We supply handling equipment to factories and building sites, where scrap and waste still have to be got from the work area into a dumpster. We want to add a self-dumping hopper for forklift trucks, at a middle price, selling 1,000 a year.

1. It carries 2,700 kg of loose scrap or site waste, spread evenly, and holds at least 1.3 m³ struck off along the edges of its sides.
2. It fits rider trucks with forks 100 to 150 mm wide and 35 to 50 mm thick, set at 600 mm centres. The forks must enter at least 500 mm, and the hopper must stay on the truck while it dumps.
3. Parked, it is at most 1,700 mm long, 1,900 mm wide and 1,100 mm high over everything. People load it by hand over the front edge, which may be at most 800 mm up.
4. It weighs at most 400 kg empty.
5. A full load empties by its own weight, with no power from the truck. Every face that the waste slides over must then slope down by at least 35°.
6. Dumping takes two separate, deliberate actions. The driver does the last from his seat, with at most 200 N.
7. The driver can bring the hopper back to its closed state with the truck, without getting down.
8. Empty hoppers stack without loose parts.
9. It lives outdoors and rides over rough yards daily. Fine waste must not leak out; it need not hold water.
10. We are a general steel fabricator. We cut, form, machine, weld and coat in house, and buy castings, forgings, mouldings, springs, hydraulics and hardware from regional suppliers.

**Design reasoning**

The full load of 2,700 kg weighs 26.5 kN. Three cases matter: the full load carried on the forks, the empty body falling to its dumping position, and a full load that sticks in the tipped body.

**How the body turns over**

The body could roll forward on curved rockers. With a 400 mm radius it would travel 400 × π/2 = 630 mm through 90°. The base would need that much track, and the load would move that much further from the truck. I choose a fixed hinge in front of a short base, and a chute that turns 90° about it.

The front wall must slope at least 35° when tipped, so it can stand at no more than 55° when upright. A flatter wall costs length: at 40°, with the same lip height, the hopper comes to 1,736 mm with its release gear. At 50° the tipped wall slopes 40° and the chute is 1,328 mm long. Its section inside is 0.926 m², and 0.926 × 1.63 m = 1.51 m³.

An even load has its centre 565 mm from the back. The hinge must lie behind that for the load to tip itself, but every millimetre loads the latch. At 200 mm behind, the load alone would put 26.5 × 200/410 = 13 kN on it. I put the hinge 80 mm behind. With the chute's own weight the latch then holds (26.5 × 80 + 2.75 × 33)/530 = 4.2 kN.

**A base that hangs on the fork tips**

The base is a folded 6 mm deck, 560 mm long and 104 mm high, closed by a plate at each end. Openings of 180 × 54 mm take the forks, which enter 554 mm before the front wall stops them. The load's centre is 116 mm ahead of their tips, so the base tries to roll forward off them. Each fork therefore lifts on a 10 mm shoe at its tip and holds down a sill at the rear, with about 6 kN on the two sills. A chain of about 1.4 m ties the base to the carriage.

The chute's floor is 120 mm above the ground and 6 mm clear of the deck. It lands on two small pads under the back wall. Parked, the hopper stands on the base's rear edge and two feet under the front of the chute.

**Hinge and frame**

Two 30 mm pins each run through a rail, a welded tube and a second rail. On the forks they carry 33 kN over four shear planes, or 12 MPa. The stuck load is far worse. At rest on the steel stop, it puts about 180 kN on the pins: 64 MPa in shear, and 45 kN × 15.5 mm over 2,650 mm³ = 263 MPa in bending. That calls for hardened 42CrMo4. The blow of the fall comes on top, and has to be worked out with the damper named below. The rails are 25 mm S355 plates on edge, tied by a 20 mm cross plate and a 20 mm strike plate.

**Stopping the fall, and coming back**

The strike plate lands on a natural rubber block, 410 × 44 × 50 mm, and the hanging chute squeezes it by 7 mm. An empty chute swings on past 90° and drops its centre by up to 0.44 m, so 280 × 9.81 × 0.44 = 1.2 kJ goes into the rubber. A loaded chute can run on to 111°, where the cross plate lands under the base before the strike plate reaches the screw heads.

A return spring would have to store about 280 × 9.81 × 0.33 = 0.9 kJ. At 800 MPa that takes some 18 kg of wire, and it would fight the tipping. I leave it out. The driver tilts the mast back and reverses while lowering, and the ground pushes the chute home.

**Latch, lock and release**

A hook on the base holds a roller on the back wall. The hook's face is an arc about a point 4 mm behind its shaft, so the load draws it shut. A torsion spring adds 12 Nm. The roller runs on PTFE-lined bushes, because sliding there would dominate the pull. Even with friction of 0.2 at bush and shaft, release takes 17 Nm against the hook's arc, 12 for the spring, 11 at the shaft and 72 at the roller. That is 112 Nm, or 150 N pulled square to a 750 mm lever. A cable brings that pull to the seat.

A hook alone would dump if the cable snagged. A toggle on it therefore drops a finger in front of the roller, and the driver swings this clear before he lifts. If it is left shut, its nose rides over the returning roller.

The lever's top is about 913 mm up, under the base of a stacked hopper at 950 mm. It tapers from 60 to 30 mm wide, to put metal at the root and take it off the top, since it shakes with the truck.

**Making a thousand**

At this volume I want no press tools. The floor, back and front of the chute are one bent 5 mm S355 sheet. The side walls stand proud of it, which leaves a land for a continuous fillet weld. Plates are laser cut, rims and tubes are sawn, and no bend has an inside radius smaller than the thickness. Pins are headed bar, cross-drilled and zinc plated.

The feet combine a stirrup, a ribbed toe that stands on the rim below, and a sloping lead-in. I have them investment cast with walls of 9 to 12 mm; as weldments each would need several small pieces. The bumper is compression moulded, with recesses that thin the rubber. Chain, cable, bushes, studs, clevis pin and fasteners are standard.

**Putting it together**

The chute is welded from shell, sides and rims. The rails and plates are welded in a jig with an alignment bar through the four holes, and that frame then goes under the floor. The base is welded separately. After powder coating come the roller and feet, then the chute is set on the base and pinned from the middle, with the cotters outside. The bumper follows, then the levers with their spring, the toggle, the cable and the chain.

**Check against the brief**

1. Load and volume: 1.51 m³ against 1.3, met. Strength at 2,700 kg is missed for a load that sticks, which can bend the frame when it falls onto the steel stop; otherwise it is to be tested. The rating is for loose waste; the 5 mm floor will not take it as one heavy lump.
2. Forks: met, with 554 mm of entry against 500, and openings that take 150 × 50 mm. Longer forks leave their heels behind the base and the load far out, so the truck's capacity must be read there. The chain's hold in a dump is to be tested.
3. Size: about 1,535 × 1,700 × 980 mm with the cable hung on its lever, and a front edge at about 690 mm. Met, against 1,700 × 1,900 × 1,100 and 800 mm.
4. Mass: 350 kg, plus a few kilograms of weld and paint. Met without the damper; that leaves about 40 kg for it and its mounts, to be checked once it is chosen.
5. Emptying: met for a full, even load. The floor hangs upright and the front wall slopes about 40°, against 35°. A part load can lie behind the hinge and needs the mast tilted forward.
6. Two actions: met, by toggle and cable. The 150 N pull is to be tested; it keeps under 200 N on a level base, but not when a full load leans forward. At 4° the latch holds 5.9 kN and the pull is about 205 N, and 35 mm forks alone allow 2°. A larger roller or a longer lever must bring this down before release.
7. Return: missed in part. The reversing manoeuvre should bring the chute home and latch it, which must be tried on a truck, but the driver must get down to shut the lock. Before release the toggle must be changed to shut by itself when the chute returns. That takes a spring to shut it and a catch that holds it open until the roller has left, and both have to be worked out. Lowered straight down, the feet may stick at about 50°, and pushing by hand takes about 900 N.
8. Stacking: met, by 25 mm notches in the base and the toes of the feet; the lever clears the base above by 950 − 913 = 37 mm.
9. Leakage: met by continuous welds. Weather: not shown. Coating and zinc thicknesses must be set and tried in salt spray, and the bumper's rubber needs protection from ozone. Rough yards: to be tested. I estimate that the release lever rings at 17 Hz, with little margin, so the first samples must be shaken.

The middle price is not costed yet.

One open hazard and two trade-offs remain. A full load that sticks and then falls onto the steel stop can bend the frame, so sticky loads must be tipped against the dumpster's wall. Drivers won't always manage that, so before release a damper between base and chute must slow the fall until frame and pins can bear it, and be tried with a stuck full load. By the steel stop at 111° that load's centre has dropped 0.72 m, which releases 26.5 × 0.72 = 19 kJ, and the chute itself adds 1.2 kJ. The damper's force, stroke and mounts have to be worked out from this, and it must still let the chute tip and come back. The model doesn't have this damper yet, and its toggle must still be shut by hand. The spring wire reaches about 800 MPa at full pull and needs a trial on the first hopper. Rail and tube clearances add up to 3 mm of looseness at the hinge, which I accept so that welded parts go together.

design.py (build123d, millimetres) builds the pieces and their assembly, and ends with product, the parts list, where each made piece names the folder of its shop programs. Its other words: bodies: what moves as one, the first standing still; joins: how the copies of a body hold; joints: a tree, each at 0 in the pose drawn; after: joints that move first; holds_by: the pair that keeps a setting, or hand, or load; stops: copies that meet at the end of a range; springs: their two ends; cables: drawn only; order: each copy with the way it comes from, and how far; show: about six seconds of the product at work; stands: false if it is held, hung or bolted down; mounted: what a wall, door or bench holds; slack: loose by nature, but captive; bends: pressed aside as the other moves; in_place: wound, tied or threaded where it sits; carries: the load of its use; yearly: how many are made in a year; spec: the ratings, loads, sizes and flows of such a product. Part 1 of 2:

FILE: design.py
"""Low-profile self-dumping forklift hopper, 2 cubic yards. The lip points to +x; the forks enter from -x."""

from math import acos, atan2, cos, degrees, pi, radians, sin, tan

from build123d import *


# Stock
S235, S355 = "mild steel S235", "structural steel S355"
SHEET, PLATE, THICK, HEAVY = 5, 6, 10, 20  # chute, base, brackets and the plates across the floor
SHELL_R, DECK_R, THICK_R = 10, 8, 25  # inside bend radii
WELD_GAP, FRAME_GAP = 0.3, 1.5  # round a tube that is welded in, and round as-rolled plate

# Chute
WIDTH, DEPTH, FLOOR_LENGTH, TOP_LENGTH = 1640, 865, 850, 950
FRONT_ANGLE, FALL_ANGLE = 50, 38
CORNER_R = 15
RIM_W, RIM_T = 25, 6
LAND, SKIRT = 6, 10  # the side walls stand proud of the end walls and of the floor, for a fillet weld
FLOOR_Z = 120
SIDE_Z = FLOOR_Z - SKIRT
INSIDE = WIDTH - 2 * SHEET

# Base
REAR_X, FRONT_X, BASE_W, BASE_H = -105, 455, 812, 104  # parked, the hopper stands on the base's rear edge and both feet
RETURN = 60  # turned-in lower edges
REST_X, REST_L, REST_W = 35, 50, 60  # the floor lies on two pads under the back wall, clear of the deck
FORK_W, FORK_H, FORK_R, FORK_PITCH = 180, 54, 10, 600  # 7 x 2 in fork pockets, for forks to 150 x 50
SHOE_X, RAMP_L, RAMP_ANGLE, SILL_W = 330, 56, 9, 15  # each fork bears up on a shoe at its tip and down on a sill at the rear
RIBS, RIB_PLAY = 4, 1  # a plate and ribs back the bumper
NOTCH_X, NOTCH_W, NOTCH_H = 13, 50, 25
HOLE_D, HOLE_X, HOLE_PITCH, HOLE_Z = 11, -55, 50, 50
SLOT_L, SLOT_X, SLOT_Z, SLOT_PITCH = 25, 208, 50, (70, 38)
DECK_Z = FLOOR_Z - PLATE
BASE_Z = DECK_Z - BASE_H
POCKET_Y = (FORK_PITCH - FORK_W) / 2
BACKING_X, BACKING_H = FRONT_X - PLATE - THICK, BASE_H - 2 * (PLATE + DECK_R)
RIB_PITCH = (2 * POCKET_Y - PLATE) / (RIBS - 1)
POCKET_W, SHOE_Z = BASE_W / 2 - PLATE - POCKET_Y, (BASE_H + FORK_H + THICK) / 2
SILL_X, SILL_H = REAR_X + PLATE + DECK_R + SILL_W / 2, (BASE_H - FORK_H) / 2 - PLATE

# Hinge: each pin runs through a receiver and a rail at either end of it
PIN_D, PIN_PLAY, HEAD_RIM, HEAD_H, PIN_CHAMFER = 30, 1, 5, 6, 3
RECEIVER_D, RECEIVER_WALL, RECEIVER_L, RAIL_T, END_PLAY, HINGE_DROP = 60, 14, 172, 25, 3, 33
COTTER_HOLE, COTTER_GAP, PIN_TIP = 5, 7, 10  # for ISO 1234 5 mm cotters, with room for a weldment's tolerance
BORE = PIN_D + PIN_PLAY
HINGE_X, HINGE_Z = FRONT_X + RECEIVER_D / 2, FLOOR_Z - HINGE_DROP
RECEIVER_Y = POCKET_Y + RAIL_T + END_PLAY + RECEIVER_L / 2
TIP_ANGLE = 90

# Frame under the floor: at each receiver a short rail inside, and a long rail that passes beside the base
CROSS_X, CROSS_H, CROSS_L = 605, 78, 1100
RAIL_REAR, RAIL_KNEE, RAIL_FRONT = 21, 250, 835
RAIL_H, RAIL_NECK, RAIL_HEEL, RAIL_TIP = 35, 23, 8, 3  # depths
SHORT_LUG, LONG_LUG, LUG_SLOPE = 28, 35, 22
STRIKE_X = 503
CROSS_REAR = CROSS_X - HEAVY
RAIL_YS = [RECEIVER_Y + side * ((RECEIVER_L + RAIL_T) / 2 + END_PLAY) for side in (-1, 1)]
PIN_GRIP = RAIL_YS[1] - RAIL_YS[0] + RAIL_T

# Bumper: natural rubber of 80 Shore A, squeezed 7 mm by the hanging chute
BUMPER_L, BUMPER_Z = 410, 37
BUMPER_H, BUMPER_T = 44, 50
BOLT_PITCH, BOLT_HOLE, SEAT_D, SEAT_T = 165, 9, 26, 12  # the screws turn into the backing plate, and their nuts jam them there
RECESS_L, RECESS_W, RECESS_DEPTH = 120, 14, 28

# Feet: cast stirrups with a ribbed toe. Stacked, the toe stands on the rim below, and the sloping ankle leads it in
FOOT_X, FOOT_Y, FOOT_H = 742, 790, FLOOR_Z - PLATE
FOOT_T, FOOT_R, FOOT_W, FOOT_D, SOLE_W, ANKLE_Z, LEAD_IN = 12, 6, 70, 40, 46, 26, 22
EAR_L, EAR_D, EAR_TAPER, FLARE_Z, BLEND = 134, 55, 20, 84, 3
TOE_L, TOE_W, TOE_T, WEB_Z, WEB_TIP, WEB_T = 40, 50, 14, 55, 34, 10
STUD_D, STUD_L, STUD_HOLE, STUD_PITCH, STUD_INSET = 12, 30, 13.5, (108, 100), 13  # the inner studs are spare; their lock nuts guard the threads
COLLAR_D, COLLAR_H, COLLAR_SINK = 13.5, 4, 22  # a stud's weld collar, and the countersink that takes it
PAD_L, PAD_W, PAD_R = 136, 150, 10

# Latch; sizes on the levers are taken from the shaft
SHAFT_X, SHAFT_H, SHAFT_D = -45, 38, 25
BAR_D, BAR_L, BAR_HEAD, BAR_TIP, BAR_H = 20, 100, (30, 5), 8, 120  # an ISO 2341 clevis pin
BAR_BOSS, BAR_ROOT, BAR_HOLE, BAR_PLAY = 24, (-50, 80), 20.5, 0.1
ROLLER_D, ROLLER_L, ROLLER_CHAMFER, ROLLER_PLAY, BUSH_D, BUSH_L = 32, 60, 1, 1, 23, 25  # on two ISO 3547 bushes
HOOK_T, HOOK_PLAY, THROAT_PLAY, HOOK_REACH, UNDERCUT, HEAD_TOP = 15, 4, 3, 20, 4, (-40, 222)
LEVER_BACK, LEVER_HEEL, LEVER_TOE = -70, 40, 34
RELEASE_ANGLE, LOCK_ANGLE = 22, 75
HUB_D, HUB_ENDS, HUB_PLAY = 38, (-16, 169), 1
ARM_Y, ARM_L, ARM_W, ARM_LEAN, ARM_BOSS = 100, 750, 30, 6, 30
TAPER_Z, TAPER_BLEND = 270, 100  # the release lever narrows from its boss to just below the crank
CRANK_Z, CRANK, CABLE_HOLE, EYE_CHAMFER = 290, 75, 10, 1.5
PIVOT, PIVOT_HOLE, TOGGLE_BOSS, TOGGLE_PLAY = (-38, BAR_H - 16), 10.2, 16, 5
FINGER_TIP, FINGER_ROOT, FINGER_W, FINGER_NOSE = 14, 45, 5, (75, 44)  # the finger's face runs between two angles about the pivot
STOP_D, STOP_L, STOP_RISE, TAIL_L, TAIL_W = 6, 22, 14, 29, 10
HANG_HOLE, HANG_D, PADLOCK_HOLE, PADLOCK_D = (-22, 55), 20, (34, 77), 8
BRACKET_W, BRACKET_H, ANCHOR_W, ANCHOR_H = 70, 70, 80, 85
ANCHOR, ANCHOR_HOLE = (-28, 20), 14
SHAFT_Z, SHAFT_BORE = DECK_Z + SHAFT_H, SHAFT_D + PIN_PLAY
HUB_L, HUB_HOLE = HUB_ENDS[1] - HUB_ENDS[0], HUB_D + WELD_GAP
SHAFT_GRIP, BAR_GRIP = HUB_L + 2 * (HUB_PLAY + THICK), ROLLER_L + 2 * (ROLLER_PLAY + THICK)

# Torsion spring
WIRE, COIL_R, COIL_PITCH, COILS, PRELOAD = 6, 25, 7, 6, 55
SPRING_Y, DECK_LEG_ANGLE, HOOK_H, HOOK_R, HOOK_L = 162, 14, 90, 12, 16

# Chain and cable
LINK_WIRE, LINK_PITCH, LINK_W, LINKS = 8, 28, 12, 51  # 5/16 in chain, 56 in long
LAP_LINK, QUICK_LINK = (45, 18), (56, 18)  # inside sizes
HEAP_R, HEAP_STRAIGHT, HEAP_RISE = 30, 130, 29  # the chain lies coiled on the deck
CABLE_D, CABLE_COIL_R, CABLE_PITCH, CABLE_TURNS, CABLE_HANG = 3.2, 32, 7, 11, 50
CLAMP_DROPS, COIL_DROP, SWAGE_DROP, HANDLE_DROP = (50, 80), 120, 235, 270  # below the lever's eye
HANDLE_W, HANDLE_R, HANDLE_LEGS, HANDLE_SPAN, HANDLE_HOLE, HANDLE_EDGE = 25, 5, (150, 45), 115, 8, 14

# Fasteners: screws (d, length, flats, head), lock nuts (d, flats, hexagon, height), washers (bore, outside, thickness)
BUMPER_SCREW, BUMPER_NUT, BUMPER_WASHER = (8, 45, 13, 5.3), (8, 13, 6.8, 9.2), (8.4, 24, 2)
PIVOT_SCREW, PIVOT_NUT, PIVOT_WASHER, WAVE_WASHER = (10, 40, 16, 6.4), (10, 16, 8.4, 11.4), (10.5, 20, 2), (10.5, 20, 0.5)
STUD_NUT, SHAFT_WASHER, STOP_BORE = (STUD_D, 18, 10.8, 14.4), (25.1, 38, 4), 3.6


def polar(length, angle):
    return Vector(length, 0).rotate(Axis.Z, angle)


# Side wall corners
KNEE = Vector(TOP_LENGTH, DEPTH)
FRONT_LENGTH = (KNEE - (FLOOR_LENGTH, 0)).dot(polar(1, 90 - FALL_ANGLE)) / sin(radians(FRONT_ANGLE + FALL_ANGLE))
LIP = polar(FRONT_LENGTH, FRONT_ANGLE) + (FLOOR_LENGTH, 0)

# Middle lines of the bent pieces
MID, LOW, HALF = LAND + SHEET / 2, SKIRT + SHEET / 2, PLATE / 2
SHELL_LINE = [(MID, DEPTH), (MID, LOW), (FLOOR_LENGTH + LOW / tan(radians(FRONT_ANGLE)) - MID / sin(radians(FRONT_ANGLE)), LOW),
              LIP + polar(MID, FRONT_ANGLE + 90)]
DECK_LINE = [(REAR_X + RETURN, HALF), (REAR_X + HALF, HALF), (REAR_X + HALF, BASE_H - HALF),
             (FRONT_X - HALF, BASE_H - HALF), (FRONT_X - HALF, HALF), (FRONT_X - RETURN, HALF)]
SHOE_LINE = [polar(RAMP_L, 180 - RAMP_ANGLE) + (SHOE_X, SHOE_Z), (SHOE_X, SHOE_Z), (FRONT_X - PLATE, SHOE_Z)]
ARM_LINE = [(0, -ARM_BOSS), (0, CRANK_Z), (CRANK, CRANK_Z + CRANK), (CRANK, ARM_L + ARM_W / 2)]
HANDLE_LINE = [(0, HANDLE_EDGE), (0, HANDLE_EDGE - HANDLE_LEGS[0]), (-HANDLE_SPAN, HANDLE_EDGE - HANDLE_LEGS[0]),
               (-HANDLE_SPAN, HANDLE_EDGE - HANDLE_LEGS[0] + HANDLE_LEGS[1])]

# Rim bars: length along the middle, and the mitre at each end
MITRE, LIP_MITRE = FALL_ANGLE / 2, 90 - FRONT_ANGLE - FALL_ANGLE
MITRE_LOSS = RIM_W / 2 * tan(radians(MITRE))
TOP_RIM = (TOP_LENGTH - MITRE_LOSS, 0, MITRE)
FALLING_RIM = ((LIP - KNEE).length - MITRE_LOSS - RIM_W / 2 * tan(radians(LIP_MITRE)), -MITRE, LIP_MITRE)
CROSS_RIM = (INSIDE, 0, 0)

# The stop pin meets the toggle's back when it is open, and its tail when it is shut
STOP_ARM = Vector(-TOGGLE_BOSS - STOP_D / 2, STOP_RISE).rotate(Axis.Z, LOCK_ANGLE)
STOP = STOP_ARM + PIVOT

# The release lever's tapered edges are tangent to its boss
WAIST = Vector(ARM_W / 2, TAPER_Z)
ARM_TAPER = degrees(atan2(WAIST.Y, WAIST.X) - acos(ARM_BOSS / WAIST.length))

# The spring's legs are tangent to its coil
HOOK = Vector(-ARM_BOSS - WIRE / 2, HOOK_H).rotate(Axis.Z, ARM_LEAN - ARM_TAPER)
DECK_LEG = (SHAFT_H - (COIL_R + WIRE / 2) * cos(radians(DECK_LEG_ANGLE))) / sin(radians(DECK_LEG_ANGLE))
LEVER_LEG = (HOOK.length**2 - COIL_R**2) ** 0.5
COIL_ANGLE = 360 * COILS + degrees(atan2(HOOK.Y, HOOK.X) - acos(COIL_R / HOOK.length)) + 90 - DECK_LEG_ANGLE
COIL_START = polar(COIL_R, DECK_LEG_ANGLE - 90)
SPRING_TIP = COIL_START - polar(DECK_LEG, DECK_LEG_ANGLE)
COIL_L = COIL_PITCH * COIL_ANGLE / 360


def bent_section(points, thickness, radius):
    """The section of a bent sheet, from its middle line and inside radius."""
    with BuildSketch() as section:
        with BuildLine():
            FilletPolyline(*points, radius=radius + thickness / 2)
        trace(line_width=thickness)
    return section.sketch


def rounded_outline(*corners):
    """A plate's outline from its corners: x, y, a radius, and the radius of the next edge if that is an arc."""
    with BuildSketch() as outline:
        with BuildLine():
            for (x, y, _, *arc), following in zip(corners, corners[1:] + corners[:1]):
                if arc:
                    RadiusArc((x, y), following[:2], *arc)
                else:
                    Line((x, y), following[:2])
        make_face()
        for x, y, radius, *_ in corners:
            if radius:
                fillet(outline.vertices().sort_by_distance((x, y, 0))[0], radius)
    return outline.sketch


def make_shell():
    with BuildPart() as shell:
        with BuildSketch(Plane.XZ):
            add(bent_section(SHELL_LINE, SHEET, SHELL_R))
        extrude(amount=INSIDE / 2, both=True)
    return shell.part


def make_side_wall():
    with BuildPart() as wall:
        with BuildSketch(Plane.XZ):
            add(rounded_outline((0, 0, CORNER_R), (FLOOR_LENGTH, 0, 0), (LIP.X, LIP.Y, 0), (KNEE.X, KNEE.Y, 0), (0, DEPTH, 0)))
        extrude(amount=SHEET / 2, both=True)
    return wall.part


def make_rim(length, start_mitre, end_mitre):
    start, end = (RIM_W / 2 * tan(radians(mitre)) for mitre in (start_mitre, end_mitre))
    with BuildPart() as rim:
        with BuildSketch():
            Polygon((-start, -RIM_W / 2), (length - end, -RIM_W / 2), (length + end, RIM_W / 2), (start, RIM_W / 2), align=None)
        extrude(amount=RIM_T / 2, both=True)
    return rim.part


def make_top_rim():
    return make_rim(*TOP_RIM)


def make_falling_rim():
    return make_rim(*FALLING_RIM)


def make_cross_rim():
    return make_rim(*CROSS_RIM)


def lug_run(radius, depth):
    """How far from the hinge the sloping edge of a lug has risen to this depth below the floor."""
    return (HINGE_DROP + radius / cos(radians(LUG_SLOPE)) - depth) / tan(radians(LUG_SLOPE))


def make_rail(*rear_corners):
    """Its shoulder butts on the cross plate; its nose runs through to the front bend of the floor."""
    with BuildPart() as rail:
        with BuildSketch(Plane.XZ):
            add(rounded_outline(*rear_corners, (CROSS_REAR, -RAIL_NECK, 0), (CROSS_X, -RAIL_NECK, 0), (RAIL_FRONT, -RAIL_TIP, 0), (RAIL_FRONT, 0, 0)))
            with Locations((HINGE_X, -HINGE_DROP)):
                Circle(BORE / 2, mode=Mode.SUBTRACT)
        extrude(amount=RAIL_T / 2, both=True)
    return rail.part


def make_long_rail():
    """Its lug runs on at full depth, and braces the cross plate where that meets the base."""
    depth = HINGE_DROP + LONG_LUG
    return make_rail((RAIL_REAR, 0, 0), (RAIL_REAR, -RAIL_HEEL, 0), (RAIL_KNEE, -RAIL_H, 0), (HINGE_X - lug_run(LONG_LUG, RAIL_H), -RAIL_H, 100),
                     (HINGE_X - lug_run(LONG_LUG, depth), -depth, LONG_LUG), (CROSS_REAR, -depth, 0))


def make_short_rail():
    """Its sloping edge clears the base while the bumper gives."""
    heel = HINGE_DROP + SHORT_LUG * tan(radians(45 + LUG_SLOPE / 2))
    return make_rail((HINGE_X - SHORT_LUG, 0, 0), (HINGE_X - SHORT_LUG, -heel, SHORT_LUG),
                     (HINGE_X + lug_run(SHORT_LUG, RAIL_H), -RAIL_H, 40), (CROSS_REAR, -RAIL_H, 0))


def make_cross_plate():
    """Notched for the rails. Its tapered ends reach out to the seam welds of the side walls."""
    end = INSIDE / 2 - LAND
    with BuildPart() as plate:
        with BuildSketch(Plane.YZ):
            add(rounded_outline((0, 0, 0), (0, -CROSS_H, 0), (CROSS_L / 2, -CROSS_H, 2), (CROSS_L / 2, -RAIL_NECK, 10), (end, -SKIRT, 0), (end, 0, 0)))
            with Locations(*[(y, 0) for y in RAIL_YS]):
                Rectangle(RAIL_T + FRAME_GAP, 2 * RAIL_NECK, mode=Mode.SUBTRACT)
            mirror(about=Plane.YZ)
        extrude(amount=HEAVY / 2, both=True)
    return plate.part


def make_strike_plate():
    with BuildPart() as plate:
        with BuildSketch():
            Rectangle(CROSS_REAR - STRIKE_X, 2 * POCKET_Y, align=(Align.MIN, Align.CENTER))
        extrude(amount=-HEAVY)
    return plate.part


def make_tube(diameter, length, bore):
    """Sawn tube along y."""
    with BuildPart() as stock:
        with BuildSketch(Plane.XZ):
            Circle(diameter / 2)
            Circle(bore / 2, mode=Mode.SUBTRACT)
        extrude(amount=length / 2, both=True)
    return stock.part


def make_receiver():
    return make_tube(RECEIVER_D, RECEIVER_L, RECEIVER_D - 2 * RECEIVER_WALL)


def make_hub():
    return make_tube(HUB_D, HUB_L, SHAFT_BORE)


def make_latch_roller():
    with BuildPart() as roller:
        Cylinder(ROLLER_D / 2, ROLLER_L)
        Hole(BUSH_D / 2)
        chamfer(roller.edges().filter_by(GeomType.CIRCLE), ROLLER_CHAMFER)
    return roller.part


def make_bar_bracket():
    wall = LAND - SHAFT_X
    with BuildPart() as bracket:
        with BuildSketch(Plane.XZ):
            add(rounded_outline((wall, BAR_ROOT[0], 0), (wall, BAR_ROOT[1], 0), (-BAR_BOSS, BAR_BOSS * 0.7, THICK), (-BAR_BOSS, -BAR_BOSS, THICK)))
            Circle(BAR_HOLE / 2, mode=Mode.SUBTRACT)
        extrude(amount=THICK / 2, both=True)
    return bracket.part


def make_foot_pad():
    with BuildPart() as pad:
        with BuildSketch():
            RectangleRounded(PAD_L, PAD_W, PAD_R)
        extrude(amount=PLATE)
    return pad.part


def make_rest_pad():
    with BuildPart() as pad:
        with BuildSketch():
            RectangleRounded(REST_L, REST_W, HALF)
        extrude(amount=PLATE)
    return pad.part


def toe_plan(inset=0):
    """The toe from above, narrowing toward -y; inset, the trough between its ribs."""
    root, tip = FOOT_W / 2 - inset, TOE_W / 2 - inset
    return rounded_outline((-root, -FOOT_D / 2, 0), (-tip, -FOOT_D / 2 - TOE_L, 0), (tip, -FOOT_D / 2 - TOE_L, 0), (root, -FOOT_D / 2, 0))


def make_foot():
    side, inner, end = FOOT_W / 2, FOOT_W / 2 - FOOT_T, EAR_L / 2
    face, tip, back, ear = FOOT_D / 2, FOOT_D / 2 + TOE_L, EAR_D - FOOT_D / 2, FOOT_H - FOOT_T
    with BuildPart() as hollows:  # above and below the toe's sloping web
        extrude(toe_plan(FOOT_T), FOOT_H)
        with BuildSketch(Plane.YZ):
            Polygon((-face, WEB_Z), (-tip, WEB_TIP), (-tip, WEB_TIP - WEB_T), (-face, WEB_Z - WEB_T), align=None)
        extrude(amount=side, both=True, mode=Mode.SUBTRACT)
        fillet(hollows.edges(Select.LAST).filter_by(lambda e: e.length > TOE_L and abs((e % 0).Y) > 0.5), BLEND)
    with BuildPart() as foot:
        with BuildSketch(Plane.XZ):
            add(rounded_outline((0, 0, 0), (SOLE_W / 2, 0, FOOT_T), (side, ANKLE_Z, 0), (side, ear, FOOT_R), (end, ear, 0), (end, FOOT_H, 0),
                                (inner, FOOT_H, BLEND), (inner, ANKLE_Z, 0), (SOLE_W / 2 - FOOT_R, FOOT_T, FOOT_R), (0, FOOT_T, 0)))
            mirror(about=Plane.YZ)
        extrude(amount=back, both=True)
        with BuildSketch():
            add(rounded_outline((0, -face, 0), (side, -face, 0), (end, EAR_TAPER - face, FOOT_T), (end, back, FOOT_R), (0, back, 0)))
            mirror(about=Plane.YZ)
        extrude(amount=FOOT_H, mode=Mode.INTERSECT)
        extrude(toe_plan(), FOOT_H)
        with BuildSketch(Plane.YZ):
            add(rounded_outline((LEAD_IN - face, 0, FOOT_R), (face, 0, BLEND), (face, FLARE_Z, face), (back, ear, 0), (back, FOOT_H, 0), (-face, FOOT_H, 0),
                                (-face, FLARE_Z, 0), (-tip, ANKLE_Z + TOE_T, BLEND), (-tip, ANKLE_Z, BLEND), (-face, ANKLE_Z, 0)))
        extrude(amount=end, both=True, mode=Mode.INTERSECT)
        add(hollows.part, mode=Mode.SUBTRACT)
        ribs = foot.edges().filter_by_position(Axis.Y, -tip, -face - 1).filter_by_position(Axis.Z, WEB_Z, FLARE_Z)
        fillet(ribs, BLEND)
        with Locations((0, STUD_INSET, FOOT_H)), GridLocations(STUD_PITCH[0], 0, 2, 1):
            CounterSinkHole(STUD_HOLE / 2, COLLAR_SINK / 2, counter_sink_angle=90)
    return foot.part


def make_deck():
    with BuildPart() as deck:
        with BuildSketch(Plane.XZ):
            add(bent_section(DECK_LINE, PLATE, DECK_R))
        extrude(amount=BASE_W / 2 - PLATE, both=True)
        with BuildSketch(Plane.YZ.offset(REAR_X)), Locations((0, BASE_H / 2)), GridLocations(FORK_PITCH, 0, 2, 1):
            RectangleRounded(FORK_W, FORK_H, FORK_R)
        extrude(amount=PLATE, mode=Mode.SUBTRACT)
        with BuildSketch(Plane.YZ.offset(FRONT_X)), Locations((0, BUMPER_Z)), GridLocations(2 * BOLT_PITCH, 0, 2, 1):
            Circle(BOLT_HOLE / 2)
        extrude(amount=-PLATE, mode=Mode.SUBTRACT)
    return deck.part


def stacking_notch():
    with BuildSketch() as notch, Locations((NOTCH_X, 0)):
        RectangleRounded(NOTCH_W, 2 * NOTCH_H, HALF)
    return notch.sketch


def make_backing_plate():
    with BuildPart() as plate:
        with BuildSketch(Plane.YZ):
            with Locations((0, BASE_H / 2)):
                Rectangle(2 * POCKET_Y, BACKING_H)
            with Locations((0, BUMPER_Z)), GridLocations(2 * BOLT_PITCH, 0, 2, 1):
                Circle(BUMPER_SCREW[0] / 2, mode=Mode.SUBTRACT)
        extrude(amount=THICK)
    return plate.part

def make_rib():
    """It bears on the deck's top and on the backing plate, and has room at the rear and below to slide in."""
    rear, low, top = REAR_X + PLATE + RIB_PLAY, PLATE + RIB_PLAY, BASE_H - PLATE
    with BuildPart() as rib:
        with BuildSketch(Plane.XZ):
            add(rounded_outline((rear, low, THICK), (BACKING_X, low, 0), (BACKING_X, top, 0), (rear, top, THICK)))
            add(stacking_notch(), mode=Mode.SUBTRACT)
        extrude(amount=HALF, both=True)
    return rib.part


def make_fork_shoe():
    """Level with the top of the fork opening. The tips ride onto it down the ramp."""
    with BuildPart() as shoe:
        with BuildSketch(Plane.XZ):
            add(bent_section(SHOE_LINE, THICK, THICK_R))
        extrude(amount=POCKET_W / 2, both=True)
    return shoe.part


def make_fork_sill():
    with BuildPart() as sill:
        with BuildSketch(Plane.YZ):
            Rectangle(SILL_W, SILL_H)
        extrude(amount=POCKET_W)
    return sill.part

def make_base_side():
    with BuildPart() as side:
        with BuildSketch(Plane.XZ):
            add(rounded_outline((REAR_X, 0, 0), (FRONT_X, 0, 0), (FRONT_X, BASE_H, DECK_R), (REAR_X, BASE_H, DECK_R)))
            add(stacking_notch(), mode=Mode.SUBTRACT)
            with Locations((HOLE_X, HOLE_Z)), GridLocations(HOLE_PITCH, 0, 2, 1):
                Circle(HOLE_D / 2, mode=Mode.SUBTRACT)
            with Locations((SLOT_X, SLOT_Z)), GridLocations(*SLOT_PITCH, 2, 2):
                SlotOverall(SLOT_L, HOLE_D, rotation=90, mode=Mode.SUBTRACT)
        extrude(amount=HALF, both=True)
    return side.part


def make_bracket(width, height, anchor=False):
    front = BRACKET_W / 2
    with BuildPart() as bracket:
        with BuildSketch(Plane.XZ):
            add(rounded_outline((front - width, 0, 0), (front, 0, 0), (front, height, THICK), (front - width, height, THICK)))
            with Locations((0, SHAFT_H)):
                Circle(SHAFT_BORE / 2, mode=Mode.SUBTRACT)
            if anchor:
                with Locations(ANCHOR):
                    Circle(ANCHOR_HOLE / 2, mode=Mode.SUBTRACT)
        extrude(amount=THICK / 2, both=True)
    return bracket.part


def make_shaft_bracket():
    return make_bracket(BRACKET_W, BRACKET_H)


def make_chain_bracket():
    return make_bracket(ANCHOR_W, ANCHOR_H, anchor=True)


def make_bumper():
    with BuildPart() as bumper:
        with BuildSketch():
            RectangleRounded(BUMPER_L, BUMPER_H, 3)
        extrude(amount=BUMPER_T)
        fillet(bumper.edges().group_by(Axis.Z)[-1], 2)
        with Locations((0, 0, BUMPER_T)), GridLocations(BOLT_PITCH, 0, 3, 1):
            CounterBoreHole(BOLT_HOLE / 2, SEAT_D / 2, BUMPER_T - SEAT_T)
        with BuildSketch(), GridLocations(BOLT_PITCH, 0, 2, 1):
            SlotOverall(RECESS_L, RECESS_W)
        extrude(amount=RECESS_DEPTH, taper=1, mode=Mode.SUBTRACT)
    return bumper.part


def make_pin(d, length, cotter, head):
    """A headed pin along z, cross drilled for its cotter."""
    with BuildPart() as pin:
        Cylinder(d / 2, length, align=(Align.CENTER, Align.CENTER, Align.MIN))
        chamfer(pin.edges().sort_by(Axis.Z)[-1], PIN_CHAMFER)
        Cylinder(head[0] / 2, head[1], align=(Align.CENTER, Align.CENTER, Align.MAX))
        with Locations(Plane.YZ * Pos(0, cotter)):
            Hole(COTTER_HOLE / 2)
    return pin.part


def make_axle(d, grip):
    return make_pin(d, grip + COTTER_GAP + PIN_TIP, grip + COTTER_GAP, (d + 2 * HEAD_RIM, HEAD_H))


def make_hinge_pin():
    return make_axle(PIN_D, PIN_GRIP)


def make_lever_shaft():
    return make_axle(SHAFT_D, SHAFT_GRIP)


def make_latch_lever():
    """The toe stands on the deck when latched, the heel when pulled. The hook's face is an arc about a point just behind the shaft, so the load draws it in."""
    throat, face, turn = -ROLLER_D / 2 - THROAT_PLAY, BAR_H + ROLLER_D / 2 + HOOK_PLAY, radians(RELEASE_ANGLE)
    root, nose = ((x, (face**2 - (x + UNDERCUT) ** 2) ** 0.5) for x in (throat, HOOK_REACH))
    heel = (LEVER_HEEL * sin(turn) - SHAFT_H) / cos(turn)
    with BuildPart() as lever:
        with BuildSketch(Plane.XZ):
            add(rounded_outline((-LEVER_HEEL, heel, 0), (LEVER_TOE / 2, -SHAFT_H, 0), (LEVER_TOE, -SHAFT_H, 0), (LEVER_TOE, LEVER_TOE / 2, 40),
                                (throat, BAR_H - 30, 40), (*root, 12, face), (*nose, 3), (*HEAD_TOP, 16),
                                (LEVER_BACK, HEAD_TOP[1] - 25, 25), (LEVER_BACK, BAR_H - 45, 40)))
            Circle(HUB_HOLE / 2, mode=Mode.SUBTRACT)
            for place, diameter in ((PIVOT, PIVOT_HOLE), (STOP, STOP_D), (HANG_HOLE, HANG_D)):
                with Locations(place):
                    Circle(diameter / 2, mode=Mode.SUBTRACT)
        extrude(amount=HOOK_T / 2, both=True)
    return lever.part


def make_lock_toggle():
    """Shut, its finger stands in front of the roller. The finger's face is an arc about the pivot, so it can't wedge;
    its nose rides up over a returning roller. A padlock in the small hole lies against the latch lever's head."""
    face = (Vector(0, BAR_H) - PIVOT).length + ROLLER_D / 2 + TOGGLE_PLAY
    root, tip = polar(face, FINGER_ROOT), polar(face, FINGER_TIP)
    with BuildPart() as toggle:
        with BuildSketch(Plane.XZ):
            add(rounded_outline((-TOGGLE_BOSS, -TOGGLE_BOSS, TOGGLE_BOSS), (TOGGLE_BOSS, -TOGGLE_BOSS, TOGGLE_BOSS), (TOGGLE_BOSS, root.Y, 15),
                                (root.X, root.Y, 10, face), (tip.X, tip.Y, 2), (tip.X + FINGER_W, tip.Y + 2, 3), (*FINGER_NOSE, 25), (26, 110, 8), (38, 122, 4), (28, 132, 6), (6, 114, 10), (-TOGGLE_BOSS, 45, 30)))
            with Locations(Rot(0, 0, degrees(atan2(STOP_ARM.Y, STOP_ARM.X))) * Pos(0, STOP_D / 2)):
                RectangleRounded(TAIL_L, TAIL_W, 2, align=(Align.MIN, Align.MIN))
            Circle(PIVOT_HOLE / 2, mode=Mode.SUBTRACT)
            with Locations(PADLOCK_HOLE):
                Circle(PADLOCK_D / 2, mode=Mode.SUBTRACT)
        extrude(amount=HALF, both=True)
    return toggle.part


def arm_outline(eye):
    """The release lever seen along its shaft, out to the cable's eye at that height. A wide root and a light top bear the truck's shaking."""
    root = polar(ARM_BOSS, ARM_TAPER)
    with BuildSketch() as outline:
        with BuildLine():
            FilletPolyline(root, WAIST, (WAIST.X, eye), radius=TAPER_BLEND)
            mirror(about=Plane.YZ)
            ThreePointArc(root, (0, -ARM_BOSS), (-root.X, root.Y))
            ThreePointArc((WAIST.X, eye), (0, eye + ARM_W / 2), (-WAIST.X, eye))
        make_face()
        Circle(HUB_HOLE / 2, mode=Mode.SUBTRACT)
    return outline.sketch


def make_release_lever():
    with BuildPart() as lever:
        with BuildSketch(Plane.YZ):
            add(bent_section(ARM_LINE, THICK, THICK_R))
        extrude(amount=ARM_BOSS, both=True)
        with BuildSketch(Plane.XZ):
            add(arm_outline(ARM_L))
        extrude(amount=2 * CRANK, both=True, mode=Mode.INTERSECT)
        with Locations(Pos(0, CRANK, ARM_L) * Rot(90, 0, 0)):
            Hole(CABLE_HOLE / 2, THICK)
        chamfer(lever.edges(Select.LAST).filter_by(GeomType.CIRCLE), EYE_CHAMFER)
    return lever.part


def make_spring():
    """Wound about z. The first leg bears on the deck, the second hooks behind the release lever."""
    with BuildPart() as spring:
        with BuildLine() as path:
            Line(SPRING_TIP, COIL_START)
            add(Helix(COIL_PITCH, COIL_L, COIL_R, mode=Mode.PRIVATE).rotate(Axis.Z, DECK_LEG_ANGLE - 90))
            corner = HOOK + (0, 0, COIL_L)
            FilletPolyline(polar(COIL_R, DECK_LEG_ANGLE - 90 + COIL_ANGLE) + (0, 0, COIL_L), corner, corner + (0, 0, HOOK_R + HOOK_L), radius=HOOK_R)
        with BuildSketch(Plane(SPRING_TIP, z_dir=COIL_START - SPRING_TIP)):
            Circle(WIRE / 2)
        sweep(path=path.wire())
    return spring.part


def make_handle():
    with BuildPart() as handle:
        with BuildSketch(Plane.XZ):
            add(bent_section(HANDLE_LINE, SHEET, HANDLE_R))
        extrude(amount=HANDLE_W / 2, both=True)
        fillet(handle.edges().filter_by(Axis.X).filter_by(lambda e: abs(e.length - SHEET) < 0.01 and e.center().Z > HANDLE_LINE[-1][1] - 1), HANDLE_R)
        with Locations(Plane.YZ):
            Hole(HANDLE_HOLE / 2)
        chamfer(handle.edges(Select.LAST).filter_by(GeomType.CIRCLE), EYE_CHAMFER)
    return handle.part


# Bought parts


def make_screw(d, length, flats, head):
    with BuildPart() as screw:
        with BuildSketch():
            RegularPolygon(flats / 2, 6, major_radius=False)
        extrude(amount=head)
        Cylinder(d / 2, length, align=(Align.CENTER, Align.CENTER, Align.MAX))
    return screw.part


def make_lock_nut(d, flats, hexagon, height):
    with BuildPart() as nut:
        with BuildSketch():
            RegularPolygon(flats / 2, 6, major_radius=False)
        extrude(amount=hexagon)
        Cylinder(flats * 0.45, height, align=(Align.CENTER, Align.CENTER, Align.MIN))
        Hole(d / 2)
    return nut.part


def make_ring(bore, outside, height):
    with BuildPart() as ring:
        with BuildSketch():
            Circle(outside / 2)
            Circle(bore / 2, mode=Mode.SUBTRACT)
        extrude(amount=height)
    return ring.part


def make_stud():
    with BuildPart() as stud:
        Cylinder(STUD_D / 2, STUD_L, align=(Align.CENTER, Align.CENTER, Align.MIN))
        Cylinder(COLLAR_D / 2, COLLAR_H, align=(Align.CENTER, Align.CENTER, Align.MIN))
    return stud.part


def make_latch_bar():
    return make_pin(BAR_D - BAR_PLAY, BAR_L, BAR_L - BAR_TIP, BAR_HEAD)


def make_cotter_pin(d):
    """Along x through a pin of that diameter, its legs bent back round it."""
    with BuildPart() as cotter:
        Cylinder(2.3, d + 7, rotation=(0, 90, 0))
        with Locations((-d / 2 - 6, 0)):
            Torus(3.6, 1.3)
        with BuildSketch(Plane.XZ.rotated((0, 0, -60))), Locations((d / 2 + 1.6, 0)):
            Circle(1.2)
        revolve(axis=Axis.Z, revolution_arc=120)
    return cotter.part


def make_link(length=LINK_PITCH, width=LINK_W):
    """An oval link along x, by its inside sizes."""
    with BuildPart() as link:
        with BuildSketch(mode=Mode.PRIVATE) as oval:
            SlotOverall(length + LINK_WIRE, width + LINK_WIRE)
        with BuildSketch(Plane.YZ), Locations(((width + LINK_WIRE) / 2, 0)):
            Circle(LINK_WIRE / 2)
        sweep(path=oval.wire())
    return link.part


def make_quick_link():
    with BuildPart() as link:
        add(make_link(*QUICK_LINK))
        with BuildSketch(Plane.YZ), Locations(((QUICK_LINK[1] + LINK_WIRE) / 2, 0)):
            RegularPolygon(6.5, 6, major_radius=False)
        extrude(amount=12, both=True)
    return link.part


def heap_point(run):
    """The middle line of the chain, so far from its fixed end: one straight link, then rising ovals."""
    half_lap, coiled = HEAP_STRAIGHT + pi * HEAP_R, max(run - LINK_PITCH, 0)
    halves, along = divmod(coiled, half_lap)
    point = polar(HEAP_R, 180 - degrees(max(along - HEAP_STRAIGHT, 0) / HEAP_R)) + (0, min(along, HEAP_STRAIGHT) - HEAP_STRAIGHT / 2)
    return point.rotate(Axis.Z, 180 * halves) + (HEAP_R, HEAP_STRAIGHT / 2 + run - coiled, HEAP_RISE * coiled / half_lap / 2)


def link_place(k, length=LINK_PITCH):
    a, b = heap_point(k * LINK_PITCH), heap_point(k * LINK_PITCH + length)
    return Plane((a + b) / 2, x_dir=b - a, z_dir=(b - a).cross(Vector(0, 0, 1))).location * Rot(90 * k, 0, 0)


def make_chain():
    link = make_link()
    return Part([link_place(k) * link for k in range(LINKS)])


def make_wire_clamp():
    """DIN 741 for 3 mm rope: an M4 U-bolt, a saddle and two nuts round two strands that run along z."""
    with BuildPart() as clamp:
        with BuildSketch(Plane.XZ), Locations((4.5, 0)):
            Circle(2)
        revolve(axis=Axis.Z, revolution_arc=180)
        with BuildSketch(Plane.XZ), GridLocations(9, 0, 2, 1):
            Circle(2)
        extrude(amount=15)
        with BuildSketch(Plane.XZ.offset(CABLE_D)):
            RectangleRounded(21, 10, 4)
        extrude(amount=7)
        with BuildSketch(Plane.XZ.offset(CABLE_D + 7)), GridLocations(9, 0, 2, 1):
            RegularPolygon(3.5, 6, major_radius=False)
        extrude(amount=3.2)
    return clamp.part


def make_swage_sleeve():
    with BuildPart() as sleeve:
        with BuildSketch():
            SlotOverall(2 * CABLE_D + 4, CABLE_D + 4, rotation=90)
            SlotOverall(2 * CABLE_D, CABLE_D, rotation=90, mode=Mode.SUBTRACT)
        extrude(amount=8, both=True)
    return sleeve.part


def facing(origin, way):
    """Places a piece with its z along that way."""
    return Plane(origin, x_dir=(0, 1, 0) if way[0] else (1, 0, 0), z_dir=way).location


def rim_place(start, angle, y):
    """A side's rim bar, flush with the edge that leaves start at that angle."""
    return CHUTE * Plane.XZ.offset(-y).location * Location(start, angle) * Pos(0, -RIM_W / 2)


SIDES = (-1, 1)
BASE, CHUTE, SHAFT = Pos(0, 0, BASE_Z), Pos(0, 0, SIDE_Z), Pos(SHAFT_X, 0, SHAFT_Z)
RIM_Y = (WIDTH + RIM_T) / 2
FEET = [Pos(FOOT_X, -FOOT_Y), Pos(FOOT_X, FOOT_Y) * Rot(0, 0, 180)]
STUDS = [foot * Pos(x * STUD_PITCH[0] / 2, STUD_INSET + row * STUD_PITCH[1], FOOT_H) * Rot(180, 0, 0) for foot in FEET for row in (0, 1) for x in SIDES]
PINS = [facing((HINGE_X, side * POCKET_Y, HINGE_Z), (0, side, 0)) for side in SIDES]
ANCHOR_Y = HUB_ENDS[1] + HUB_PLAY + THICK / 2
LEVER_PIN = facing((SHAFT_X, ANCHOR_Y + THICK / 2, SHAFT_Z), (0, -1, 0))
BAR = SHAFT * Pos(0, 0, BAR_H)
BAR_PIN = BAR * facing((0, -BAR_GRIP / 2, 0), (0, 1, 0))
TOGGLE = SHAFT * Pos(PIVOT[0], 0, PIVOT[1])
PIVOT_STACK = TOGGLE * facing((0, HOOK_T / 2 + PLATE, 0), (0, 1, 0))
ARM = SHAFT * Pos(0, ARM_Y) * Rot(0, -ARM_LEAN, 0)
SPRING = SHAFT * Pos(0, SPRING_Y) * Rot(90, 0, 0)
LAP = Pos(SHAFT_X + ANCHOR[0] - (LAP_LINK[1] + LINK_WIRE) / 2, ANCHOR_Y + LINK_WIRE, DECK_Z + ANCHOR[1]) * Rot(0, 0, 90)
CHAIN = Pos(LAP.position) * Pos(0, LAP_LINK[0] / 2 - 1)
EYE = (ARM * Pos(0, CRANK, ARM_L)).position
HANG = EYE - (CABLE_HANG, 0, 0)

if __name__ == "__main__":
    assembly = Compound(children=[
        BASE * make_deck(),  # Deck-1
        *[BASE * Pos(0, side * (BASE_W / 2 - HALF)) * make_base_side() for side in SIDES],  # Base side
        BASE * Pos(BACKING_X, 0) * make_backing_plate(),  # Backing plate-1
        *[BASE * Pos(0, (k - (RIBS - 1) / 2) * RIB_PITCH) * make_rib() for k in range(RIBS)],  # Rib
        *[BASE * Pos(0, side * (POCKET_Y + POCKET_W / 2)) * make_fork_shoe() for side in SIDES],  # Fork shoe
        *[BASE * Pos(SILL_X, side * POCKET_Y, PLATE + SILL_H / 2) * Rot(0, 0, 90 * side) * make_fork_sill() for side in SIDES],  # Fork sill
        *[Pos(HINGE_X, side * RECEIVER_Y, HINGE_Z) * make_receiver() for side in SIDES],  # Receiver
        *[Pos(REST_X, side * (POCKET_Y - HALF), DECK_Z) * make_rest_pad() for side in SIDES],  # Rest pad
        Pos(SHAFT_X, HUB_ENDS[0] - HUB_PLAY - THICK / 2, DECK_Z) * make_shaft_bracket(),  # Shaft bracket-1
        Pos(SHAFT_X, ANCHOR_Y, DECK_Z) * make_chain_bracket(),  # Chain bracket-1
        BASE * facing((FRONT_X, 0, BUMPER_Z), (1, 0, 0)) * make_bumper(),  # Bumper-1
        *[BASE * facing((FRONT_X + SEAT_T, side * BOLT_PITCH, BUMPER_Z), (1, 0, 0)) * make_ring(*BUMPER_WASHER) for side in SIDES],  # Bumper washer
        *[BASE * facing((FRONT_X + SEAT_T + BUMPER_WASHER[2], side * BOLT_PITCH, BUMPER_Z), (1, 0, 0)) * make_screw(*BUMPER_SCREW) for side in SIDES],  # Bumper screw
        *[BASE * facing((BACKING_X, side * BOLT_PITCH, BUMPER_Z), (-1, 0, 0)) * make_lock_nut(*BUMPER_NUT) for side in SIDES],  # Bumper nut
        CHUTE * make_shell(),  # Shell-1
        *[CHUTE * Pos(0, side * (WIDTH - SHEET) / 2) * make_side_wall() for side in SIDES],  # Side wall
        *[rim_place((0, DEPTH), 0, side * RIM_Y) * make_top_rim() for side in SIDES],  # Top rim
        *[rim_place(KNEE, -FALL_ANGLE, side * RIM_Y) * Pos(MITRE_LOSS, 0) * make_falling_rim() for side in SIDES],  # Falling rim
        *[CHUTE * Pos(x, -INSIDE / 2, z) * Rot(0, turn, 0) * Rot(0, 0, 90) * Pos(0, RIM_W / 2, way * RIM_T / 2) * make_cross_rim()
          for x, z, turn, way in ((0, DEPTH, -90, -1), (LIP.X, LIP.Y, -FRONT_ANGLE, 1))],  # Cross rim
        *[Pos(0, side * RAIL_YS[0], FLOOR_Z) * make_short_rail() for side in SIDES],  # Short rail
        *[Pos(0, side * RAIL_YS[1], FLOOR_Z) * make_long_rail() for side in SIDES],  # Long rail
        Pos(CROSS_X - HEAVY / 2, 0, FLOOR_Z) * make_cross_plate(),  # Cross plate-1
        Pos(STRIKE_X, 0, FLOOR_Z) * make_strike_plate(),  # Strike plate-1
        *[BAR * Pos(0, side * (BAR_GRIP - THICK) / 2) * make_bar_bracket() for side in SIDES],  # Bar bracket
        BAR_PIN * make_latch_bar(),  # Latch bar-1
        BAR_PIN * Pos(0, 0, BAR_L - BAR_TIP) * make_cotter_pin(BAR_D),  # Bar cotter-1
        BAR * Rot(90, 0, 0) * make_latch_roller(),  # Latch roller-1
        *[BAR * facing((0, side * (ROLLER_L / 2 - ROLLER_CHAMFER), 0), (0, -side, 0)) * make_ring(BAR_D, BUSH_D, BUSH_L) for side in SIDES],  # Roller bush
        *[foot * Pos(0, (PAD_W - FOOT_D) / 2, FOOT_H) * make_foot_pad() for foot in FEET],  # Foot pad
        *[stud * make_stud() for stud in STUDS],  # Stud
        *[foot * make_foot() for foot in FEET],  # Foot

        *[stud * Pos(0, 0, FOOT_T) * Rot(0, 0, 30) * make_lock_nut(*STUD_NUT) for stud in STUDS],  # Stud nut
        *[pin * make_hinge_pin() for pin in PINS],  # Hinge pin
        LEVER_PIN * make_lever_shaft(),  # Lever shaft-1
        LEVER_PIN * Pos(0, 0, SHAFT_GRIP) * make_ring(*SHAFT_WASHER),  # Shaft washer-1
        *[pin * Pos(0, 0, grip + COTTER_GAP) * make_cotter_pin(PIN_D) for pin, grip in zip([*PINS, LEVER_PIN], (PIN_GRIP, PIN_GRIP, SHAFT_GRIP))],  # Cotter pin
        SHAFT * Pos(0, sum(HUB_ENDS) / 2) * make_hub(),  # Hub-1
        SHAFT * make_latch_lever(),  # Latch lever-1
        ARM * make_release_lever(),  # Release lever-1
        SPRING * make_spring(),  # Torsion spring-1

        SHAFT * facing((STOP.X, -HOOK_T / 2, STOP.Y), (0, 1, 0)) * make_ring(STOP_BORE, STOP_D, STOP_L),  # Stop pin-1
        TOGGLE * Pos(0, HOOK_T / 2 + HALF) * make_lock_toggle(),  # Lock toggle-1
        TOGGLE * facing((0, -HOOK_T / 2, 0), (0, -1, 0)) * make_screw(*PIVOT_SCREW),  # Pivot screw-1
        PIVOT_STACK * make_ring(*WAVE_WASHER),  # Wave washer-1
        PIVOT_STACK * Pos(0, 0, WAVE_WASHER[2]) * make_ring(*PIVOT_WASHER),  # Pivot washer-1
        PIVOT_STACK * Pos(0, 0, WAVE_WASHER[2] + PIVOT_WASHER[2]) * make_lock_nut(*PIVOT_NUT),  # Pivot nut-1
        LAP * make_link(*LAP_LINK),  # Lap link-1
        CHAIN * make_chain(),  # Chain-1
        CHAIN * link_place(LINKS, QUICK_LINK[0] - 1) * make_quick_link(),  # Quick link-1
        *[Pos(HANG - (0, 0, drop)) * make_wire_clamp() for drop in CLAMP_DROPS],  # Wire clamp
        Pos(HANG - (0, 0, SWAGE_DROP)) * make_swage_sleeve(),  # Swage sleeve-1
        Pos(HANG - (0, 0, HANDLE_DROP)) * Rot(0, 0, 90) * make_handle(),  # Handle-1
    ])


def copies(name, count):
    return [f"{name}-{k + 1}" for k in range(count)]


def made(name, material=S235, finish="#1f55a8 paint"):
    return {name: {"folder": name.lower().replace(" ", "_"), "material": material, "finish": finish}}


def bought(name, material="steel", finish="zinc steel", **more):
    return {"bought": name, "material": material, "finish": finish, **more}


def put(names, way, travel):
    return {"put": [names] if isinstance(names, str) else names, "from": way, "travel": travel}


def welds(first, *others):
    return [[first, other, "weld"] for other in others]


def cable_route():
    """Through the lever's eye and back down through both clamps, round the coil, and in a swaged loop through the handle."""
    up, down, half = (0, 0, 1), (0, 0, -1), CABLE_D / 2
    route = [(HANG + (0, half, -drop), up) for drop in (CLAMP_DROPS[1] + 20, *CLAMP_DROPS[::-1])]
    route += [(EYE + (-18, 12, -2), (1, 0, 0)), (EYE, (0, -1, 0)), (EYE + (-18, -12, -2), (-1, 0, 0))]
    route += [(HANG + (0, -half, -drop), down) for drop in CLAMP_DROPS]
    route += [(HANG + polar(CABLE_COIL_R, 90 * k) - (0, 0, COIL_DROP + CABLE_PITCH * k / 4), polar(1, 90 * k + 90)) for k in range(4 * CABLE_TURNS + 1)]
    loop = [(HANG + (0, y, -drop), way) for y, drop, way in (
        (half, SWAGE_DROP - 10, down), (half, SWAGE_DROP + 10, down), (8, HANDLE_DROP - 10, down), (0, HANDLE_DROP - 2, (0, -1, 0)),
        (-8, HANDLE_DROP - 10, up), (-half, SWAGE_DROP + 10, up), (-half, SWAGE_DROP - 10, up))]
    return [["levers", point, way] for point, way in route] + [["handle", point, way] for point, way in loop]


UP, DOWN, FORE, AFT, LEFT, RIGHT = (0, 0, 1), (0, 0, -1), (1, 0, 0), (-1, 0, 0), (0, 1, 0), (0, -1, 0)
RATED_LOAD, LOAD_X = 26500, 565  # 2,700 kg in newtons, and the centre of an even load
RAILS = [*copies("Short rail", 2), *copies("Long rail", 2)]
FRAME = [*RAILS, "Cross plate-1", "Strike plate-1"]

product = {
    "name": "Self-dumping forklift hopper",
    "yearly": 1000,
    "pieces": {
        **made("Shell", S355), **made("Side wall", S355), **made("Top rim"), **made("Falling rim"), **made("Cross rim"),
        **made("Long rail", S355), **made("Short rail", S355), **made("Cross plate", S355), **made("Strike plate", S355),
        **made("Bar bracket"), **made("Latch roller", "steel C45", "zinc steel"), **made("Foot pad"), **made("Foot", "cast steel"),
        **made("Deck"), **made("Base side"), **made("Backing plate", S355), **made("Rib", S355), **made("Fork shoe", S355),
        **made("Fork sill", S355), **made("Receiver", S355), **made("Rest pad"), **made("Shaft bracket"), **made("Chain bracket"),
        **made("Bumper", "rubber NR", "black rubber"),
        **made("Hinge pin", "alloy steel 42CrMo4", "zinc steel"), **made("Lever shaft", "steel C45", "zinc steel"),
        **made("Hub"), **made("Latch lever", S355), **made("Release lever", S355), **made("Lock toggle"), **made("Handle"),
        **made("Torsion spring", "spring steel", "zinc steel"),
        "Stud": bought("weld stud ISO 13918 RD M12x30", finish="steel",
                       threads=[{"male": True, "d": STUD_D, "pitch": 1.75, "from": [0, 0, COLLAR_H], "to": [0, 0, STUD_L]}]),
        "Stud nut": {"bought": "ISO7040 M12"},
        "Bumper screw": {"bought": "ISO4017 M8x45"},
        "Bumper washer": bought("wide washer ISO 7093 M8"),
        "Bumper nut": {"bought": "ISO7040 M8"},
        "Cotter pin": bought("split cotter pin ISO 1234 5x50", set=True),
        "Shaft washer": bought("clevis pin washer ISO 8738 25"),  # it is left out if the brackets are welded wide
        "Latch bar": bought("clevis pin ISO 2341 B 20x100"),
        "Bar cotter": bought("split cotter pin ISO 1234 5x36", set=True),
        "Roller bush": bought("wrapped PTFE-lined bronze bush ISO 3547 20x23x25", "bronze", "bronze"),
        "Stop pin": bought("spring pin ISO 8752 6x22", "spring steel", "blackened steel"),
        "Pivot screw": {"bought": "ISO4017 M10x40"},
        "Wave washer": {"bought": "DIN137 M10"},
        "Pivot washer": {"bought": "ISO7089 M10"},
        "Pivot nut": {"bought": "ISO7040 M10"},
        "Chain": bought("proof coil chain 5/16 x 56 in"),
        "Lap link": bought("lap link 5/16 in"),
        "Quick link": bought("quick link 5/16 in"),
        "Wire clamp": bought("wire rope clamp DIN 741 3 mm"),
        "Swage sleeve": bought("oval swage sleeve 1/8 x 5/8 in", "aluminium", "aluminium"),
    },
    "bodies": {
        "base": ["Deck-1"],
        "chute": ["Shell-1", *copies("Side wall", 2), *copies("Top rim", 2), *copies("Falling rim", 2), *copies("Cross rim", 2), *FRAME,
                  *copies("Bar bracket", 2), "Latch bar-1", "Bar cotter-1", *copies("Foot pad", 2), *copies("Stud", 8), *copies("Foot", 2),
                  *copies("Stud nut", 8), *copies("Hinge pin", 2), *copies("Cotter pin", 2)],
        "roller": ["Latch roller-1", *copies("Roller bush", 2)],
        "levers": ["Hub-1", "Latch lever-1", "Release lever-1", "Stop pin-1", "Pivot screw-1", "Wave washer-1", "Pivot washer-1", "Pivot nut-1",
                   *copies("Wire clamp", 2)],  # the clamps grip the cable and swing with it
        "handle": ["Handle-1", "Swage sleeve-1"],
        "toggle": ["Lock toggle-1"],
    },
    "joins": [  # MIG welds, which fill both grooves along each receiver; the studs are arc stud welded
        *welds("Shell-1", *copies("Side wall", 2), *copies("Cross rim", 2), *FRAME, *copies("Bar bracket", 2), *copies("Foot pad", 2)),
        *welds("Side wall-1", "Top rim-1", "Falling rim-1"), *welds("Side wall-2", "Top rim-2", "Falling rim-2"),
        *welds("Cross plate-1", *RAILS, "Strike plate-1"), *welds("Strike plate-1", *copies("Short rail", 2)),
        *welds("Foot pad-1", *copies("Stud", 8)[:4]), *welds("Foot pad-2", *copies("Stud", 8)[4:]),
        *welds("Deck-1", *copies("Base side", 2), "Backing plate-1", *copies("Rib", RIBS), *copies("Fork shoe", 2), *copies("Fork sill", 2),
               *copies("Receiver", 2), *copies("Rest pad", 2), "Shaft bracket-1", "Chain bracket-1"),
        *welds("Backing plate-1", *copies("Rib", RIBS)),
        *welds("Rib-1", "Fork shoe-1", "Fork sill-1"), *welds("Base side-1", "Fork shoe-1", "Fork sill-1"),
        *welds("Rib-4", "Fork shoe-2", "Fork sill-2"), *welds("Base side-2", "Fork shoe-2", "Fork sill-2"),
        *welds("Hub-1", "Latch lever-1", "Release lever-1"),
        ["Stop pin-1", "Latch lever-1", "press"], *[[bush, "Latch roller-1", "press"] for bush in copies("Roller bush", 2)],
        ["Lap link-1", "Chain bracket-1", "linked"], ["Chain-1", "Lap link-1", "linked"], ["Quick link-1", "Chain-1", "linked"],
    ],
    "joints": [
        {"name": "release", "type": "hinge", "on": "base", "moves": "levers", "at": SHAFT.position, "axis": RIGHT, "range": [0, RELEASE_ANGLE],
         "after": {"lock": LOCK_ANGLE}, "holds_by": "hand"},
        {"name": "lock", "type": "hinge", "on": "levers", "moves": "toggle", "at": TOGGLE.position, "axis": RIGHT, "range": [0, LOCK_ANGLE],
         "holds_by": ["Wave washer-1", "Lock toggle-1"]},
        # The falling chute drives on into the rubber and springs back. At 111 degrees, 6 mm short of the screw heads, the cross plate
        # lands under the base, and stops a loaded one. The range ends where the chute hangs
        {"name": "tip", "type": "hinge", "on": "base", "moves": "chute", "at": [HINGE_X, 0, HINGE_Z], "axis": LEFT, "range": [0, TIP_ANGLE],
         "after": {"lock": LOCK_ANGLE, "release": RELEASE_ANGLE}, "holds_by": ["Latch lever-1", "Latch roller-1"]},
        {"name": "roller", "type": "hinge", "on": "chute", "moves": "roller", "at": BAR.position, "axis": LEFT},
        # The handle goes wherever its 2.6 m of cable reach
        {"name": "dangle", "type": "ball", "on": "levers", "moves": "handle", "at": HANG - (0, 0, SWAGE_DROP - 10), "axis": UP, "slack": True},
    ],
    "stops": [
        {"joint": "release", "at": 0, "between": ["Latch lever-1", "Deck-1"]},
        {"joint": "release", "at": RELEASE_ANGLE, "between": ["Latch lever-1", "Deck-1"]},
        {"joint": "lock", "at": 0, "between": ["Lock toggle-1", "Stop pin-1"]},
        {"joint": "lock", "at": LOCK_ANGLE, "between": ["Lock toggle-1", "Stop pin-1"]},
        {"joint": "tip", "at": 0, "between": ["Shell-1", "Rest pad-1"]},
        {"joint": "tip", "at": TIP_ANGLE, "between": ["Strike plate-1", "Bumper-1"]},
    ],
    "bends": [["Bumper-1", "Strike plate-1"]],
    "springs": [{"copy": "Torsion spring-1", "from": ["base", (SPRING * Pos(SPRING_TIP)).position],
                 "to": ["levers", (SPRING * Pos(HOOK + (0, 0, COIL_L + HOOK_R + HOOK_L))).position]}],
    "cables": [{"d": CABLE_D, "finish": "zinc steel", "through": cable_route()}],
